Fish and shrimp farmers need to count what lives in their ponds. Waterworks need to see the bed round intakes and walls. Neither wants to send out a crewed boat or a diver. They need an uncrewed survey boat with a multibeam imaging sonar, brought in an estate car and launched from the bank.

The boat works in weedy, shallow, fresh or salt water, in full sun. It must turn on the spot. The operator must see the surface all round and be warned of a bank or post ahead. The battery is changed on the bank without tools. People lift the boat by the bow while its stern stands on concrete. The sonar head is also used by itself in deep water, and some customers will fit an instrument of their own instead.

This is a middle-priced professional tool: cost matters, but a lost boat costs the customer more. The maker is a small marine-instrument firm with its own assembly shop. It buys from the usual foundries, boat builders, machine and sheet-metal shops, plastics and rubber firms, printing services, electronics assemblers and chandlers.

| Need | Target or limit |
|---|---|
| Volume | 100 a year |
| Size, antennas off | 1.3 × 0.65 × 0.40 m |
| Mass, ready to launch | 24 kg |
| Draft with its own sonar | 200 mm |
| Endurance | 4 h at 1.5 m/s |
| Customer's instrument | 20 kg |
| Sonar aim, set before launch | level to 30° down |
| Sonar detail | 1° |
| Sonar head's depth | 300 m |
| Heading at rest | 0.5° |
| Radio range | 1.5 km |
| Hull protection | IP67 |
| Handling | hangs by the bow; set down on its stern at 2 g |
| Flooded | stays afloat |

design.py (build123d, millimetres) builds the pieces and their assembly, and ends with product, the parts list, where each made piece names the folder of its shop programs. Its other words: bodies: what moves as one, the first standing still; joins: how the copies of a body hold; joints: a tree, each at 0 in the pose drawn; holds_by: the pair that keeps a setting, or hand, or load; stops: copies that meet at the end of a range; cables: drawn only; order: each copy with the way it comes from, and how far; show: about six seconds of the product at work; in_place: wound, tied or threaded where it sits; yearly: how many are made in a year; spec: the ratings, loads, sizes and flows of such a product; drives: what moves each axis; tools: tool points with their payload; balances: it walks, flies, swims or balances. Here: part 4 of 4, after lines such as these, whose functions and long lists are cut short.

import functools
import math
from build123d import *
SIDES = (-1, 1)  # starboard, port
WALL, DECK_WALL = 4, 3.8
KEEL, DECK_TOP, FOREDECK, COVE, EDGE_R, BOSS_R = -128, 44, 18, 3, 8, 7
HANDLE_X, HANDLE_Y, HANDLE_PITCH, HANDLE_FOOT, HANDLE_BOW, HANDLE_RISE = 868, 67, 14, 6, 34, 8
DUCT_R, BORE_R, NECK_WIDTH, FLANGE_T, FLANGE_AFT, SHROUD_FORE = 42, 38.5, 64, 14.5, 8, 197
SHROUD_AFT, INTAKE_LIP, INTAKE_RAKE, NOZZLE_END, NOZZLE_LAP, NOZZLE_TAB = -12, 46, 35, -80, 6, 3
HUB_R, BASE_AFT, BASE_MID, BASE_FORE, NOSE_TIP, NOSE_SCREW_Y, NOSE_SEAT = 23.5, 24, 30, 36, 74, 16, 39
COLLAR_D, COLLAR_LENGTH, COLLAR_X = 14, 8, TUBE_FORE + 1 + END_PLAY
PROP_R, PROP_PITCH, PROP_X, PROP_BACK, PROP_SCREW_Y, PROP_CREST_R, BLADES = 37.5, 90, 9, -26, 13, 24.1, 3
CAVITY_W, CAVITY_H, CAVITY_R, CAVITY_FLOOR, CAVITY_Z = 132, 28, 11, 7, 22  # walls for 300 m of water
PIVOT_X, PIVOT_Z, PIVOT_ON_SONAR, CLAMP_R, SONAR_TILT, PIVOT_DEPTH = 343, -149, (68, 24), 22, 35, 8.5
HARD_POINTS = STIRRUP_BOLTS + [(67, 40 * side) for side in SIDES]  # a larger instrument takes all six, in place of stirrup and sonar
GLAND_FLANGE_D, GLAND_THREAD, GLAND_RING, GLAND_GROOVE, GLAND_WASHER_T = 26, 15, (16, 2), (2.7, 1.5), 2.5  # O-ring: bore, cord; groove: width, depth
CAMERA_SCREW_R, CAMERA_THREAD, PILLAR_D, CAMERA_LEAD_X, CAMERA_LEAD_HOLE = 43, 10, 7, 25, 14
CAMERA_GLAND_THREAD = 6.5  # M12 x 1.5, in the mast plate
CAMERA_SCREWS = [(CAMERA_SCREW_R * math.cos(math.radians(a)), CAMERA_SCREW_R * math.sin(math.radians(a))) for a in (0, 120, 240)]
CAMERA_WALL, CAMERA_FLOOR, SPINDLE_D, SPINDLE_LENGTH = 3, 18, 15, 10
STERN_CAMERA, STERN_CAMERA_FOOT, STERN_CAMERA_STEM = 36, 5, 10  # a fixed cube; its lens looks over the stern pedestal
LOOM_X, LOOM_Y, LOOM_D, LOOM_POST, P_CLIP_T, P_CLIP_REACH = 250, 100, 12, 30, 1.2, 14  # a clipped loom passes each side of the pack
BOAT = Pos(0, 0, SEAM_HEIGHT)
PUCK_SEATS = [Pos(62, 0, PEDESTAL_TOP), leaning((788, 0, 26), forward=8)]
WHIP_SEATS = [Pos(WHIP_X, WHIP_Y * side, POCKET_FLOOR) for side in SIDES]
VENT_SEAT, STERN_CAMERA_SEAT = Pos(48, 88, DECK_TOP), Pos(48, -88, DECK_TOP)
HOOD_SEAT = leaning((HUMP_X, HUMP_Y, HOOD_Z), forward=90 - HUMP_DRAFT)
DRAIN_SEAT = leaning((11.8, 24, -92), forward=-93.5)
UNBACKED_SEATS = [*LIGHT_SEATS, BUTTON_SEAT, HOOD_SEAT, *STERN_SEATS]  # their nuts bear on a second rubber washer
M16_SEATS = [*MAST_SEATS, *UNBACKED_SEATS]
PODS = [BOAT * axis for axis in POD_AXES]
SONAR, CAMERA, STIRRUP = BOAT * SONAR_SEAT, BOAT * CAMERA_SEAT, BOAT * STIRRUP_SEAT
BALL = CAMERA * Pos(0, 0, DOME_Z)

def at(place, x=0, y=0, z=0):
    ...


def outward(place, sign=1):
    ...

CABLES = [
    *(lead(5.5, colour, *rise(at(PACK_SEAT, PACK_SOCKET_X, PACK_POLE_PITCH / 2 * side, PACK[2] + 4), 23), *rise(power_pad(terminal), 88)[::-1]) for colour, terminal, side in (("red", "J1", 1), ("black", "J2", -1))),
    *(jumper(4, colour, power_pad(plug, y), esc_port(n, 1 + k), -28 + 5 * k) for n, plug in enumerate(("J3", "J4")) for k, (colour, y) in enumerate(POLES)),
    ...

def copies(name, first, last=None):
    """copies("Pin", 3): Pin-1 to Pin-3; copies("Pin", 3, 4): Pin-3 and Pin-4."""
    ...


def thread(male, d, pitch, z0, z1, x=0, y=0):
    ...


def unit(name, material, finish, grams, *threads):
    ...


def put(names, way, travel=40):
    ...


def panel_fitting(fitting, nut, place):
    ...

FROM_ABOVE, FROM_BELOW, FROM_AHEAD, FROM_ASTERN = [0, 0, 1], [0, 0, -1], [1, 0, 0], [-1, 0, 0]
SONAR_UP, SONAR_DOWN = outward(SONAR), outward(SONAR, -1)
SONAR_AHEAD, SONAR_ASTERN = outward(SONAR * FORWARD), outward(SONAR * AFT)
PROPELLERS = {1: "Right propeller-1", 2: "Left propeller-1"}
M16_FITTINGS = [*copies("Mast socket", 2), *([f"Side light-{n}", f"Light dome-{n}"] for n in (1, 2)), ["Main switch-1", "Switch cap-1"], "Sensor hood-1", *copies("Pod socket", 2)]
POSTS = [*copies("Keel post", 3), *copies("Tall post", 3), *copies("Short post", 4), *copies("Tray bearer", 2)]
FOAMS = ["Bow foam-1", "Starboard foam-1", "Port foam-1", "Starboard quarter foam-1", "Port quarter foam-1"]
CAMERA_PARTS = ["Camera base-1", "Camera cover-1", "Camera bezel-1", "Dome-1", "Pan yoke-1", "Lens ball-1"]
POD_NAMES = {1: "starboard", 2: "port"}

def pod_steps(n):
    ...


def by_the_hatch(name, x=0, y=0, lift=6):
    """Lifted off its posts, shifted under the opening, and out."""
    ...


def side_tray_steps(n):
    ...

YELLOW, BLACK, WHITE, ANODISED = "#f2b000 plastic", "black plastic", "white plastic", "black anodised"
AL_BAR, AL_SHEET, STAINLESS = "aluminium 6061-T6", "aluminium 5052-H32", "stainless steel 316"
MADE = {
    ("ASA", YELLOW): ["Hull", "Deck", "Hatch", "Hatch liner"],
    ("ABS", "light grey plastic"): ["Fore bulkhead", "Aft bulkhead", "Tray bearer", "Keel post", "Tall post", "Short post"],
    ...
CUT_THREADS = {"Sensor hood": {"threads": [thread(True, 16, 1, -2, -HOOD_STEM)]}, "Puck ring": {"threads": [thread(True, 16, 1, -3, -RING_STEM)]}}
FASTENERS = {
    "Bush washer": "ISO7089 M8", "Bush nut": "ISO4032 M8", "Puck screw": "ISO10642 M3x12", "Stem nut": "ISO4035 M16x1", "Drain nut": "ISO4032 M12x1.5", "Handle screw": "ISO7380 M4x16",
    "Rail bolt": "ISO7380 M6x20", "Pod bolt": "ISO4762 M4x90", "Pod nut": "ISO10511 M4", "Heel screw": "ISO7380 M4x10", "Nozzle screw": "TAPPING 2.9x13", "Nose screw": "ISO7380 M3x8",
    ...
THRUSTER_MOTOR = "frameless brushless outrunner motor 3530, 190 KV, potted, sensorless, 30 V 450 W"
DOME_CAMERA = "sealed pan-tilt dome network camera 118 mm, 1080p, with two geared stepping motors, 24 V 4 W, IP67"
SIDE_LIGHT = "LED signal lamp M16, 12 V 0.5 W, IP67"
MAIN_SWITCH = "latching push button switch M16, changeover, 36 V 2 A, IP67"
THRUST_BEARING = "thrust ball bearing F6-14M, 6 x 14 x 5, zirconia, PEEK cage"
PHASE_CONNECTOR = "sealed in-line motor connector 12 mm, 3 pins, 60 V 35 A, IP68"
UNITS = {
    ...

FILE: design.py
    "Side light": unit(SIDE_LIGHT, STAINLESS, "chrome", 22, thread(True, 16, 1, 0, -16)),
    "Light dome": unit(SIDE_LIGHT, "PC", "#e6e6ea plastic", 2),
    "Main switch": unit(MAIN_SWITCH, STAINLESS, "chrome", 20, thread(True, 16, 1, 0, -16)),
    "Switch cap": unit(MAIN_SWITCH, "PA6", BLACK, 1),
    "Obstacle sensor": unit("sealed ultrasonic ranging sensor 31 mm, 5 V 0.1 W", "PA6", "grey plastic", 35),
    "Pod socket": unit("sealed circular panel socket M16, 3 pins, 60 V 40 A", "PA6", BLACK, 18, thread(True, 16, 1, 0, -13), thread(True, 16, 1, 3, 13)),
    "Pod plug": unit("sealed circular cable plug M16 with cord grip, 3 pins, 60 V 40 A", "PA6", BLACK, 28, thread(False, 16, 1, 0, 10.5)),
    "Panel seal": unit("flat sealing washer 16 x 22 x 1.5, EPDM", "rubber EPDM", "black rubber", 0.3),
    "Socket seal": unit("flat sealing washer 12 x 17 x 1.5, EPDM", "rubber EPDM", "black rubber", 0.2),
    "Panel nut": unit("hex lock nut M16x1, 19 across flats, 2.5 high", "brass", "nickel-plated", 2.5, thread(False, 16, 1, 0, 2.5)),
    "Socket nut": unit("hex lock nut M12x1, 15 across flats, 2.5 high", "brass", "nickel-plated", 2, thread(False, 12, 1, 0, 2.5)),
    "Lock nut": unit("hex lock nut M12x1.5, 15 across flats, 2.8 high", "brass", "nickel-plated", 2, thread(False, 12, 1.5, 0, 2.8)),
    "Vent": unit("mushroom membrane vent M12 x 1.5, cap 34 mm, IP68", STAINLESS, "chrome", 50, thread(True, 12, 1.5, 0, -10)),
    "Drain plug": unit("drain plug M12 x 1.5", "PA6", BLACK, 4, thread(True, 12, 1.5, 0, -18)),
    "Camera gland": unit("nylon cable gland M12 x 1.5, cable 3 to 6.5 mm, IP68", "PA6", BLACK, 4, thread(True, 12, 1.5, 0, -CAMERA_GLAND_THREAD)),
    "Cable gland": unit("flanged through-hull cable gland M12 x 1.5 with O-ring groove, cable 3 to 6.5 mm, IP68", STAINLESS, "stainless steel", 36, thread(True, 12, 1.5, 0, -GLAND_THREAD)),
    "Bow handle": unit("ribbed kayak carrying handle, PVC over webbing, 172 mm", "PVC", BLACK, 55),
    "Arm screw": unit("countersunk screw ISO 10642 M3 x 12, A4, blackened", STAINLESS, "black paint", 0.7, thread(True, 3, 0.5, -1.86, -12)),
    "Flanged bush": unit("flanged plain bush 6 x 8 x 8, flange 12, plastic, underwater grade", "PPS-GF40", "dark grey plastic", 0.35),
    "Lead bush": unit("insulating cable bush 9 x 10 x 13, nylon", "PA6", BLACK, 0.2),
    "Stator": unit(THRUSTER_MOTOR, "electrical steel and copper in epoxy", "dark grey plastic", 150),
    "Magnet ring": unit(THRUSTER_MOTOR, "NdFeB in epoxy", "dark grey plastic", 45),
    "Shaft collar": unit("stainless set collar 6 x 14 x 8, M3", STAINLESS, "stainless steel", 8, thread(False, 3, 0.5, 2.6, 7, COLLAR_LENGTH / 2)),
    "Thrust seat": unit(THRUST_BEARING, "zirconia ceramic", WHITE, 1),
    "Thrust bearing": unit(THRUST_BEARING, "zirconia ceramic", WHITE, 1.6),
    "Phase socket": unit(PHASE_CONNECTOR, "PA6", BLACK, 7),
    "Phase plug": unit(PHASE_CONNECTOR, "PA6", BLACK, 6),
    "Tilt washer": unit("insulating washer 5.3 x 15 x 1, glass-epoxy G10", "glass-fibre epoxy laminate", BLACK, 0.3),
    "Clamp washer": unit("large washer ISO 7093 M5, 5.3 x 15 x 1, A4, blackened", STAINLESS, "blackened steel", 1.2),
    "Gap pad": unit("soft self-adhesive thermal gap pad 36 x 76 x 5, 3 W/m K", "silicone", "grey rubber", 28),
    "Sonar O-ring": unit("O-ring 91 x 1.5, NBR", "rubber NBR", "black rubber", 0.65),
    "Joint band": unit("silicone rubber sleeve 120 x 18 x 1", "silicone", "#0a8fe0 rubber", 9),
    "Receive array": unit("piezoceramic line array on a sealed backing, 128 elements at 0.65 mm, 1.2 and 2.1 MHz, four flex tails", "PZT ceramic", "grey plastic", 30),
    "Transmit array": unit("piezoceramic fan array on a sealed backing, rows of 1.2 MHz (1.8 nF) and 2.1 MHz (1.2 nF)", "PZT ceramic", "grey plastic", 55),
    "Port seal": unit("bonded seal M6, 6.7 x 11 x 1, nitrile, 400 bar", STAINLESS, "stainless steel", 0.35),
    "Cable boot": unit("adhesive-lined three-way heat-shrink boot for 12 mm cable", "polyolefin rubber", "black rubber", 1.2),
    "Loom standoff": unit("hexagon standoff M4 x 30, female-female, 7 across flats, brass", "brass", "brass", 9.18, thread(False, 4, 0.7, 0, 10), thread(False, 4, 0.7, LOOM_POST, LOOM_POST - 10)),
    **dict.fromkeys(("Loom clip", "Phase clip"), unit("nylon P-clip 12 mm, 10 wide, M4, black", "PA6", BLACK, 1)),
    "Anode": unit("zinc pencil anode 9 x 14, M4 stud", "zinc", "zinc", 8, thread(True, 4, 0.7, 0, -6.5)),
    "Sonar socket": unit("subsea bulkhead connector M12 x 1 with O-ring, 6 pins", STAINLESS, "stainless steel", 18, thread(True, 12, 1, 0, -CAVITY_FLOOR), thread(True, 12, 1, 4, 14)),
    "Sonar plug": unit("subsea angled cable plug M12 x 1, 6 pins, vulcanised", "PA6", BLACK, 20, thread(False, 12, 1, 0, 10.5)),
    "Camera base": unit(DOME_CAMERA, "aluminium", "white paint", 190, *(thread(False, 3, 0.5, 0, CAMERA_THREAD, x, y) for x, y in CAMERA_SCREWS)),
    "Camera cover": unit(DOME_CAMERA, "PC", BLACK, 25),
    "Camera bezel": unit(DOME_CAMERA, "PC", WHITE, 15),
    "Dome": unit(DOME_CAMERA, "PC", "#44444a plastic", 15),
    "Pan yoke": unit(DOME_CAMERA, "PC", BLACK, 35),
    "Lens ball": unit(DOME_CAMERA, "PC", BLACK, 30),
    "Stern camera": unit("sealed fixed network camera 36 mm, 1080p, 150 degree lens, M12 x 1.5 stem, 24 V 2 W, IP67", "aluminium", "black paint", 90, thread(True, 12, 1.5, 0, -STERN_CAMERA_STEM)),
    "Battery pack": unit("lithium-ion battery pack 8S7P, 29.6 V 35 Ah, with handle, protection board (BMS), 50 A fuse, thermistor and 70 A AS150U socket", "ABS", "blue plastic", 4600),
    "Strap": unit("hook-and-loop webbing strap 25 mm", "fabric", "black fabric", 18),
    "Computer": unit("fanless embedded computer, 12 V 8 W", "aluminium", "dark grey paint", 280),
    "Network switch": unit("six-port Ethernet hub with passive PoE, 24 V 2 W", "aluminium", "dark grey paint", 90),
    "Converter": unit("filtered DC-DC converter, 20 to 36 V in, 24 V 2 A and 12 V 4 A out", "aluminium", "aluminium", 220),
    "Video radio": unit("5.8 GHz data and video radio, 12 V 5 W", "aluminium", "aluminium", 100),
    "Cellular router": unit("4G router, 12 V 3 W", "aluminium", "dark grey paint", 100),
    "Autopilot": unit("boat autopilot with 200 Hz inertial unit, 12 V 3 W", "aluminium", "orange paint", 80),
    "GNSS receiver": unit("dual-antenna RTK GNSS receiver with UHF modem, 12 V 3 W", "aluminium", "aluminium", 80),
    "Control radio": unit("2.4 GHz control receiver, 12 V 1 W", "aluminium", "dark grey paint", 60),
    "Speed controller": unit("potted reversing sensorless speed controller, 8S, 60 A, with current limit and stop on lost signal", "aluminium", "red paint", 110),
}

product = {
    "name": "Uncrewed survey boat with multibeam imaging sonar",
    "yearly": 100,
    "pieces": {
        **{name: {"folder": name.lower().replace(" ", "_"), "material": material, "finish": finish, **CUT_THREADS.get(name, {})} for (material, finish), names in MADE.items() for name in names},
        **{name: {"bought": size, "material": STAINLESS, "finish": "stainless steel"} for name, size in FASTENERS.items()},
        "Knob washer": {"bought": "NYLON M5"}, "Gland O-ring": {"bought": "ORING 16x2", "material": "rubber EPDM"},
        **UNITS,
    },
    "bodies": {
        "hull": ["Hull-1"],
        **{f"{name} rotor": [PROPELLERS[n], *(f"{piece}-{n}" for piece in ("Rotor bell", "Magnet ring", "Shaft", "Shaft clip", "Shaft collar", "Set screw", "Thrust bearing")), *copies("Hub screw", 2 * n - 1, 2 * n)] for n, name in POD_NAMES.items()},
        "camera yoke": ["Pan yoke-1"],
        "lens ball": ["Lens ball-1"],
        "sonar": [
            "Sonar rear housing-1", "Sonar front housing-1", *copies("Sonar O-ring", 2), *copies("Lock screw", 2), "Joint band-1", "Receive array-1", "Receive window-1",
            "Transmit array-1", "Transmit window-1", "Port seal-1", "Port screw-1", "Anode-1", "Board bracket-1", *copies("Bracket screw", 2),
            *copies("Sonar standoff", 4), "Sonar board-1", "Gap pad-1", *copies("Board screw", 4), "Sonar socket-1", "Sonar plug-1", *copies("Tilt washer", 4), *copies("Clamp washer", 4), *copies("Tilt screw", 4)],
    },
    "joins": [
        *([name, "Hull-1", "glue"] for name in ["Deck-1", "Fender-1", "Fore bulkhead-1", "Aft bulkhead-1", "Stirrup plate-1", "Drain nut-1", *copies("Pod plate", 2), *POSTS]),
        *([name, "Hull-1", "glue"] for name in FOAMS),  # the foam bonds as it rises
        *([insert, held, "glue"] for insert, plate in zip(copies("Hull insert", 14), ["Pod plate-1"] * 4 + ["Pod plate-2"] * 4 + ["Stirrup plate-1"] * 6) for held in (plate, "Hull-1")),
        *([name, "Deck-1", "glue"] for name in ["Hatch seal-1", "Mast plate-1", *copies("Handle plate", 2), *copies("Stem nut", 2)]),
        *([bush, "Deck-1", "glue"] for bush in copies("Hatch bush", 4)),  # bedded in adhesive sealant, which shuts their holes
        *([f"Puck gasket-{n + k}", f"Puck ring-{n}", "glue"] for n in (1, 2) for k in (0, 2)),
        ["Long antenna-1", "Antenna ferrule-1", "glue"], ["Short antenna-1", "Antenna ferrule-2", "glue"],  # each is sold with its ferrule on
        ["Obstacle sensor-1", "Sensor hood-1", "glue"], ["Hatch liner-1", "Hatch-1", "glue"],
        ["Cable gland-1", "Hull-1", "glue"], ["Camera gland-1", "Mast plate-1", "glue"],  # their shanks are set in adhesive sealant
        *([f"{a}-{n}", f"{b}-{n}", "glue"] for n in POD_NAMES for a, b in (("Lead bush", "Stator base"), ("Bearing tube", "Stator base"), ("Stator", "Bearing tube"), ("Magnet ring", "Rotor bell"))),
        *([f"Cable boot-{n}", f"Shroud-{n}", "glue"] for n in POD_NAMES),  # shrunk on the cable, it seals the sheath's end and leads a pull into the trough's wall
        *([f"Phase socket-{n}", f"Phase clip-{n}", "clamp"] for n in POD_NAMES),
        *(join for n in POD_NAMES for join in ([f"Shaft-{n}", f"Rotor bell-{n}", "press"], [f"Shaft clip-{n}", f"Shaft-{n}", "snap"])),
        *([bush, f"Bearing tube-{n}", "press"] for n in POD_NAMES for bush in copies("Flanged bush", 2 * n - 1, 2 * n)),  # sold oversize; bell and collar keep their flanges in
        *([f"{way} array-1", "Sonar front housing-1", "glue"] for way in ("Receive", "Transmit")),  # epoxied in its seat, each shuts the way of its leads
        *([f"{way} window-1", held, "glue"] for way in ("Receive", "Transmit") for held in (f"{way} array-1", "Sonar front housing-1")),  # bonded all over, under vacuum
        *([post, "Board bracket-1", "press"] for post in copies("Sonar standoff", 4)),
        *([post, "Power tray-1", "press"] for post in copies("Power standoff", 4)),
        ["Battery pad-1", "Battery tray-1", "glue"], ["Gap pad-1", "Board bracket-1", "glue"],  # both are self-adhesive
        *([strap, held, "tie"] for strap in copies("Strap", 2) for held in ("Battery tray-1", "Battery pack-1")),  # closed by hook and loop
    ],
    "joints": [
        *({"name": f"{name} propeller", "type": "hinge", "on": "hull", "moves": f"{name} rotor", "at": list(at(PODS[n - 1], PROP_X)), "axis": [1, 0, 0]} for n, name in POD_NAMES.items()),
        {"name": "camera pan", "type": "hinge", "on": "hull", "moves": "camera yoke", "at": list(at(CAMERA, z=CAMERA_FLOOR)), "axis": [0, 0, 1], "range": [-180, 180]},
        {"name": "camera tilt", "type": "hinge", "on": "camera yoke", "moves": "lens ball", "at": list(at(BALL)), "axis": [0, -1, 0], "range": [-10, 80]},
        {"name": "sonar tilt", "type": "hinge", "on": "hull", "moves": "sonar", "at": list(at(BOAT, PIVOT_X, 0, PIVOT_Z)), "axis": [0, -1, 0], "range": [0, SONAR_TILT], "holds_by": ["Clamp washer-3", "Stirrup-1"]},  # all eight washers grip
    ],
    "stops": [{"joint": "sonar tilt", "at": end, "between": ["Tilt screw-3", "Stirrup-1"]} for end in (0, SONAR_TILT)],
    "drives": [
        *({"joint": f"{name} propeller", "by": [f"Stator-{n}", f"Magnet ring-{n}"], "rated": 0.8, "peak": 1.6, "speed": 5300 * 6} for n, name in POD_NAMES.items()),
        {"joint": "camera pan", "by": ["Camera base-1", "Pan yoke-1"], "rated": 0.06, "peak": 0.07, "speed": 35},
        {"joint": "camera tilt", "by": ["Pan yoke-1", "Lens ball-1"], "rated": 0.015, "peak": 0.02, "speed": 60},
    ],
    # Up to its bonded seam the boat displaces 38 L: hull 36.5, pods and fender 1.5. With the sonar the seam stands 54 mm over the water.
    "tools": [{"on": "Stirrup plate-1", "at": list(at(STIRRUP, HARD_POINTS[-1][0], 0, WALL)), "payload_kg": 20}],
    "balances": True,  # it swims
    # Rails: 29.6 V, 35 A from the pack by its own 50 A fuse, its 70 A plug, 8 mm2 leads and ring lugs on the power board's 85 A terminals (J1, J2).
    #        The deck button (J6, 0.5 A fuse) opens the board's MOSFET switch: that cuts the drives.
    #        24 V, 2 A and 12 V, 4 A from the converter (J5, 5 A fuse). The network switch passes 24 V on to sonar and both cameras.
    # Propeller motors: J3 and J4, each limited to 16 A behind its own 25 A fuse, 4 mm2 leads, speed controller, three phases (32 A peak) by the stern socket, plug, loop and in-line connector; throttle leads from the autopilot.
    # Camera: its own drivers work its pan and tilt motors; one lead brings it 24 V and the network, by the gland in the mast plate. There are no brakes or encoders.
    # Sonar arrays: sonar board, socket, plug, gland, network switch. Obstacle sensor, side lights, battery voltage (J7): autopilot.
    # Pucks and UHF stub: GNSS receiver. Long, short and whip antennas: video radio, control radio and router, all by coaxial leads.
    "cables": CABLES,
    "order": [
        {"put": ["Hull-1"]},
        put(["Fore bulkhead-1", "Aft bulkhead-1", "Stirrup plate-1", *copies("Pod plate", 2)], FROM_ABOVE, 130), put([*POSTS, *copies("Hull insert", 14)], FROM_ABOVE, 130),
        {"put": FOAMS, "in_place": "poured"},
        put("Socket seal-4", outward(DRAIN_SEAT)), put("Drain nut-1", outward(DRAIN_SEAT, -1), 14), put("Drain plug-1", outward(DRAIN_SEAT)),
        {"group": "gland", "steps": [{"put": ["Cable gland-1"]}, put("Gland O-ring-1", FROM_ABOVE)]},
        put("@gland", FROM_BELOW), put("Gland washer-1", FROM_ABOVE), put("Gland nut-1", FROM_ABOVE),
        put(copies("Rail gasket", 2), FROM_BELOW), put(copies("Pod rail", 2), FROM_BELOW), put(copies("Rail bolt", 8), FROM_BELOW),
        put("Stirrup gasket-1", FROM_BELOW, 50), put("Stirrup-1", FROM_BELOW, 50), put(copies("Stirrup bolt", 4), FROM_BELOW),
        *({"group": f"puck {n}", "steps": [
            {"put": [f"Puck ring-{n}"]}, put(f"Puck gasket-{n}", outward(place, -1)), put(f"Puck gasket-{n + 2}", outward(place)), put(f"GNSS puck-{n}", outward(place)),
            put(copies("Puck screw", 3 * n - 2, 3 * n), outward(place, -1))]} for n, place in enumerate(PUCK_SEATS, 1)),

        {"group": "deck", "steps": [
            {"put": ["Deck-1"]}, put(copies("Hatch bush", 4), FROM_ABOVE), put(copies("Bush washer", 4), FROM_BELOW), put(copies("Bush nut", 4), FROM_BELOW), put("Hatch seal-1", FROM_ABOVE),
            *(step for n, place in enumerate(PUCK_SEATS, 1) for step in (put(f"Stem nut-{n}", outward(place, -1)), put(f"@puck {n}", outward(place)))), put("Mast plate-1", FROM_BELOW), put("Camera gland-1", FROM_BELOW),
            *(put(f"Panel seal-{k}", outward(place, sign), 10) for k, (sign, place) in enumerate(((sign, place) for sign, seats in ((1, M16_SEATS), (-1, UNBACKED_SEATS)) for place in seats), 1)),
            *(step for k, (fitting, place) in enumerate(zip(M16_FITTINGS, M16_SEATS), 1) for step in panel_fitting(fitting, f"Panel nut-{k}", place)),
            put([*copies("Socket seal", 3), "Socket seal-5"], FROM_ABOVE),
            *(step for k, place in enumerate(WHIP_SEATS, 1) for step in panel_fitting(f"Whip socket-{k}", f"Socket nut-{k}", place)),
            *panel_fitting("Stern camera-1", "Lock nut-2", STERN_CAMERA_SEAT),
            *panel_fitting("Vent-1", "Lock nut-1", VENT_SEAT), put("Obstacle sensor-1", outward(HOOD_SEAT), 50),
            put(copies("Handle plate", 2), FROM_BELOW), put("Bow handle-1", FROM_ABOVE), put(copies("Handle screw", 4), FROM_ABOVE),
            put("Camera gasket-1", FROM_ABOVE), put(CAMERA_PARTS, FROM_ABOVE), put(copies("Camera screw", 3), FROM_BELOW)]},
        put("@deck", FROM_ABOVE, 60),
        {"put": ["Fender-1"], "in_place": "wound"},  # a strip, pressed on round the flange and butted at the transom
        {"group": "power", "steps": [{"put": ["Power tray-1"]}, put(copies("Power standoff", 4), FROM_BELOW), put("Power board-1", FROM_ABOVE), put(copies("Board screw", 5, 8), FROM_ABOVE)]},
        by_the_hatch("@power", x=135), put(copies("Tray screw", 2), FROM_ABOVE), put(copies("Speed controller", 2), FROM_ABOVE, 170), put(copies("Module screw", 17, 20), FROM_ABOVE),
        {"group": "computer", "steps": [{"put": ["Computer tray-1"]}, put(["Computer-1", "Converter-1"], FROM_ABOVE), put(copies("Module screw", 4), FROM_ABOVE)]},
        by_the_hatch("@computer", x=-140), *side_tray_steps(1), *side_tray_steps(2),
        by_the_hatch("Battery tray-1", x=-10, lift=40), put(copies("Tray screw", 3, 6), FROM_ABOVE), put("Battery pad-1", FROM_ABOVE, 170),
        *pod_steps(1), *pod_steps(2),
        {"group": "sonar electronics", "steps": [{"put": ["Board bracket-1"]}, put(copies("Sonar standoff", 4), SONAR_DOWN)]},
        {"group": "sonar back", "steps": [{"put": ["Sonar rear housing-1"]}, put("Sonar socket-1", SONAR_ASTERN), put("Anode-1", SONAR_ASTERN)]},
        {"group": "sonar", "steps": [
            {"put": ["Sonar front housing-1"]}, put(["Receive array-1", "Transmit array-1"], SONAR_AHEAD),
            put(["Receive window-1", "Transmit window-1"], SONAR_AHEAD), put("Sonar O-ring-2", SONAR_ASTERN), put("Sonar O-ring-1", SONAR_ASTERN),
            put("@sonar electronics", SONAR_ASTERN), put(copies("Bracket screw", 2), SONAR_ASTERN), put("Gap pad-1", SONAR_UP), put("Sonar board-1", SONAR_UP), put(copies("Board screw", 4), SONAR_UP),
            put("@sonar back", SONAR_ASTERN, 90), put("Lock screw-1", [0, -1, 0]), put("Lock screw-2", [0, 1, 0]), put("Joint band-1", SONAR_ASTERN, 100),
            put("Port seal-1", SONAR_DOWN), put("Port screw-1", SONAR_DOWN), put("Sonar plug-1", SONAR_ASTERN)]},
        put("@sonar", FROM_BELOW, 80), put(copies("Tilt washer", 4), FROM_BELOW),
        *(put([f"{name}-{k}", f"{name}-{k + 2}"], [0, side, 0], 14) for name in ("Clamp washer", "Tilt screw") for k, side in enumerate(SIDES, 1)),
        put("Battery pack-1", FROM_ABOVE, 170), {"put": copies("Strap", 2), "in_place": "threaded"},
        {"group": "hatch", "steps": [{"put": ["Hatch-1"]}, put("Hatch liner-1", FROM_BELOW)]},
        put("@hatch", FROM_ABOVE), put(copies("Knob washer", 4), FROM_ABOVE), put(copies("Star knob", 4), FROM_ABOVE),
        put([*copies("Antenna ferrule", 2), "Whip antenna-1", "Stub antenna-1"], FROM_ABOVE), put(["Long antenna-1", "Short antenna-1"], FROM_ABOVE),
    ],
    "show": [
        {"move": {"sonar tilt": 25}, "seconds": 1},
        {"move": {"starboard propeller": 1080, "port propeller": -1080, "camera pan": -70, "camera tilt": 30}, "seconds": 2, "steady": True},
        {"move": {"starboard propeller": 2160, "port propeller": 0, "camera pan": 0, "camera tilt": 60}, "seconds": 2, "steady": True},
        {"move": {"starboard propeller": 3240, "port propeller": -1080, "camera pan": 50, "camera tilt": 0, "sonar tilt": 0}, "seconds": 1.5, "steady": True},
    ],
    "spec": {
        "grams": 21000, "volts": 29.6, "watts": 240, "run_hours": 4, "ip": 67,  # at 1.5 m/s
        "loads": [
            {"on": "Bow handle-1", "newtons": 210, "way": [0, 0, 1], "at": list(at(BOAT, HANDLE_X + HANDLE_BOW, 0, FOREDECK + HANDLE_RISE))},  # the boat hangs by it
            *({"on": f"Shroud-{n}", "newtons": 80, "way": [1, 0, 0], "at": list(at(pod, BASE_MID, 0, -BORE_R))} for n, pod in enumerate(PODS, 1)),  # thrust
            *({"on": f"Nozzle-{n}", "newtons": 120, "way": [0, 0, 1], "at": list(at(pod, NOZZLE_END + 1, 0, -BORE_R))} for n, pod in enumerate(PODS, 1)),  # set down stern first, at 2 g
            {"in": "Sonar rear housing-1", "bar": 30},  # 300 m of water, which presses from outside
        ],
    },
}
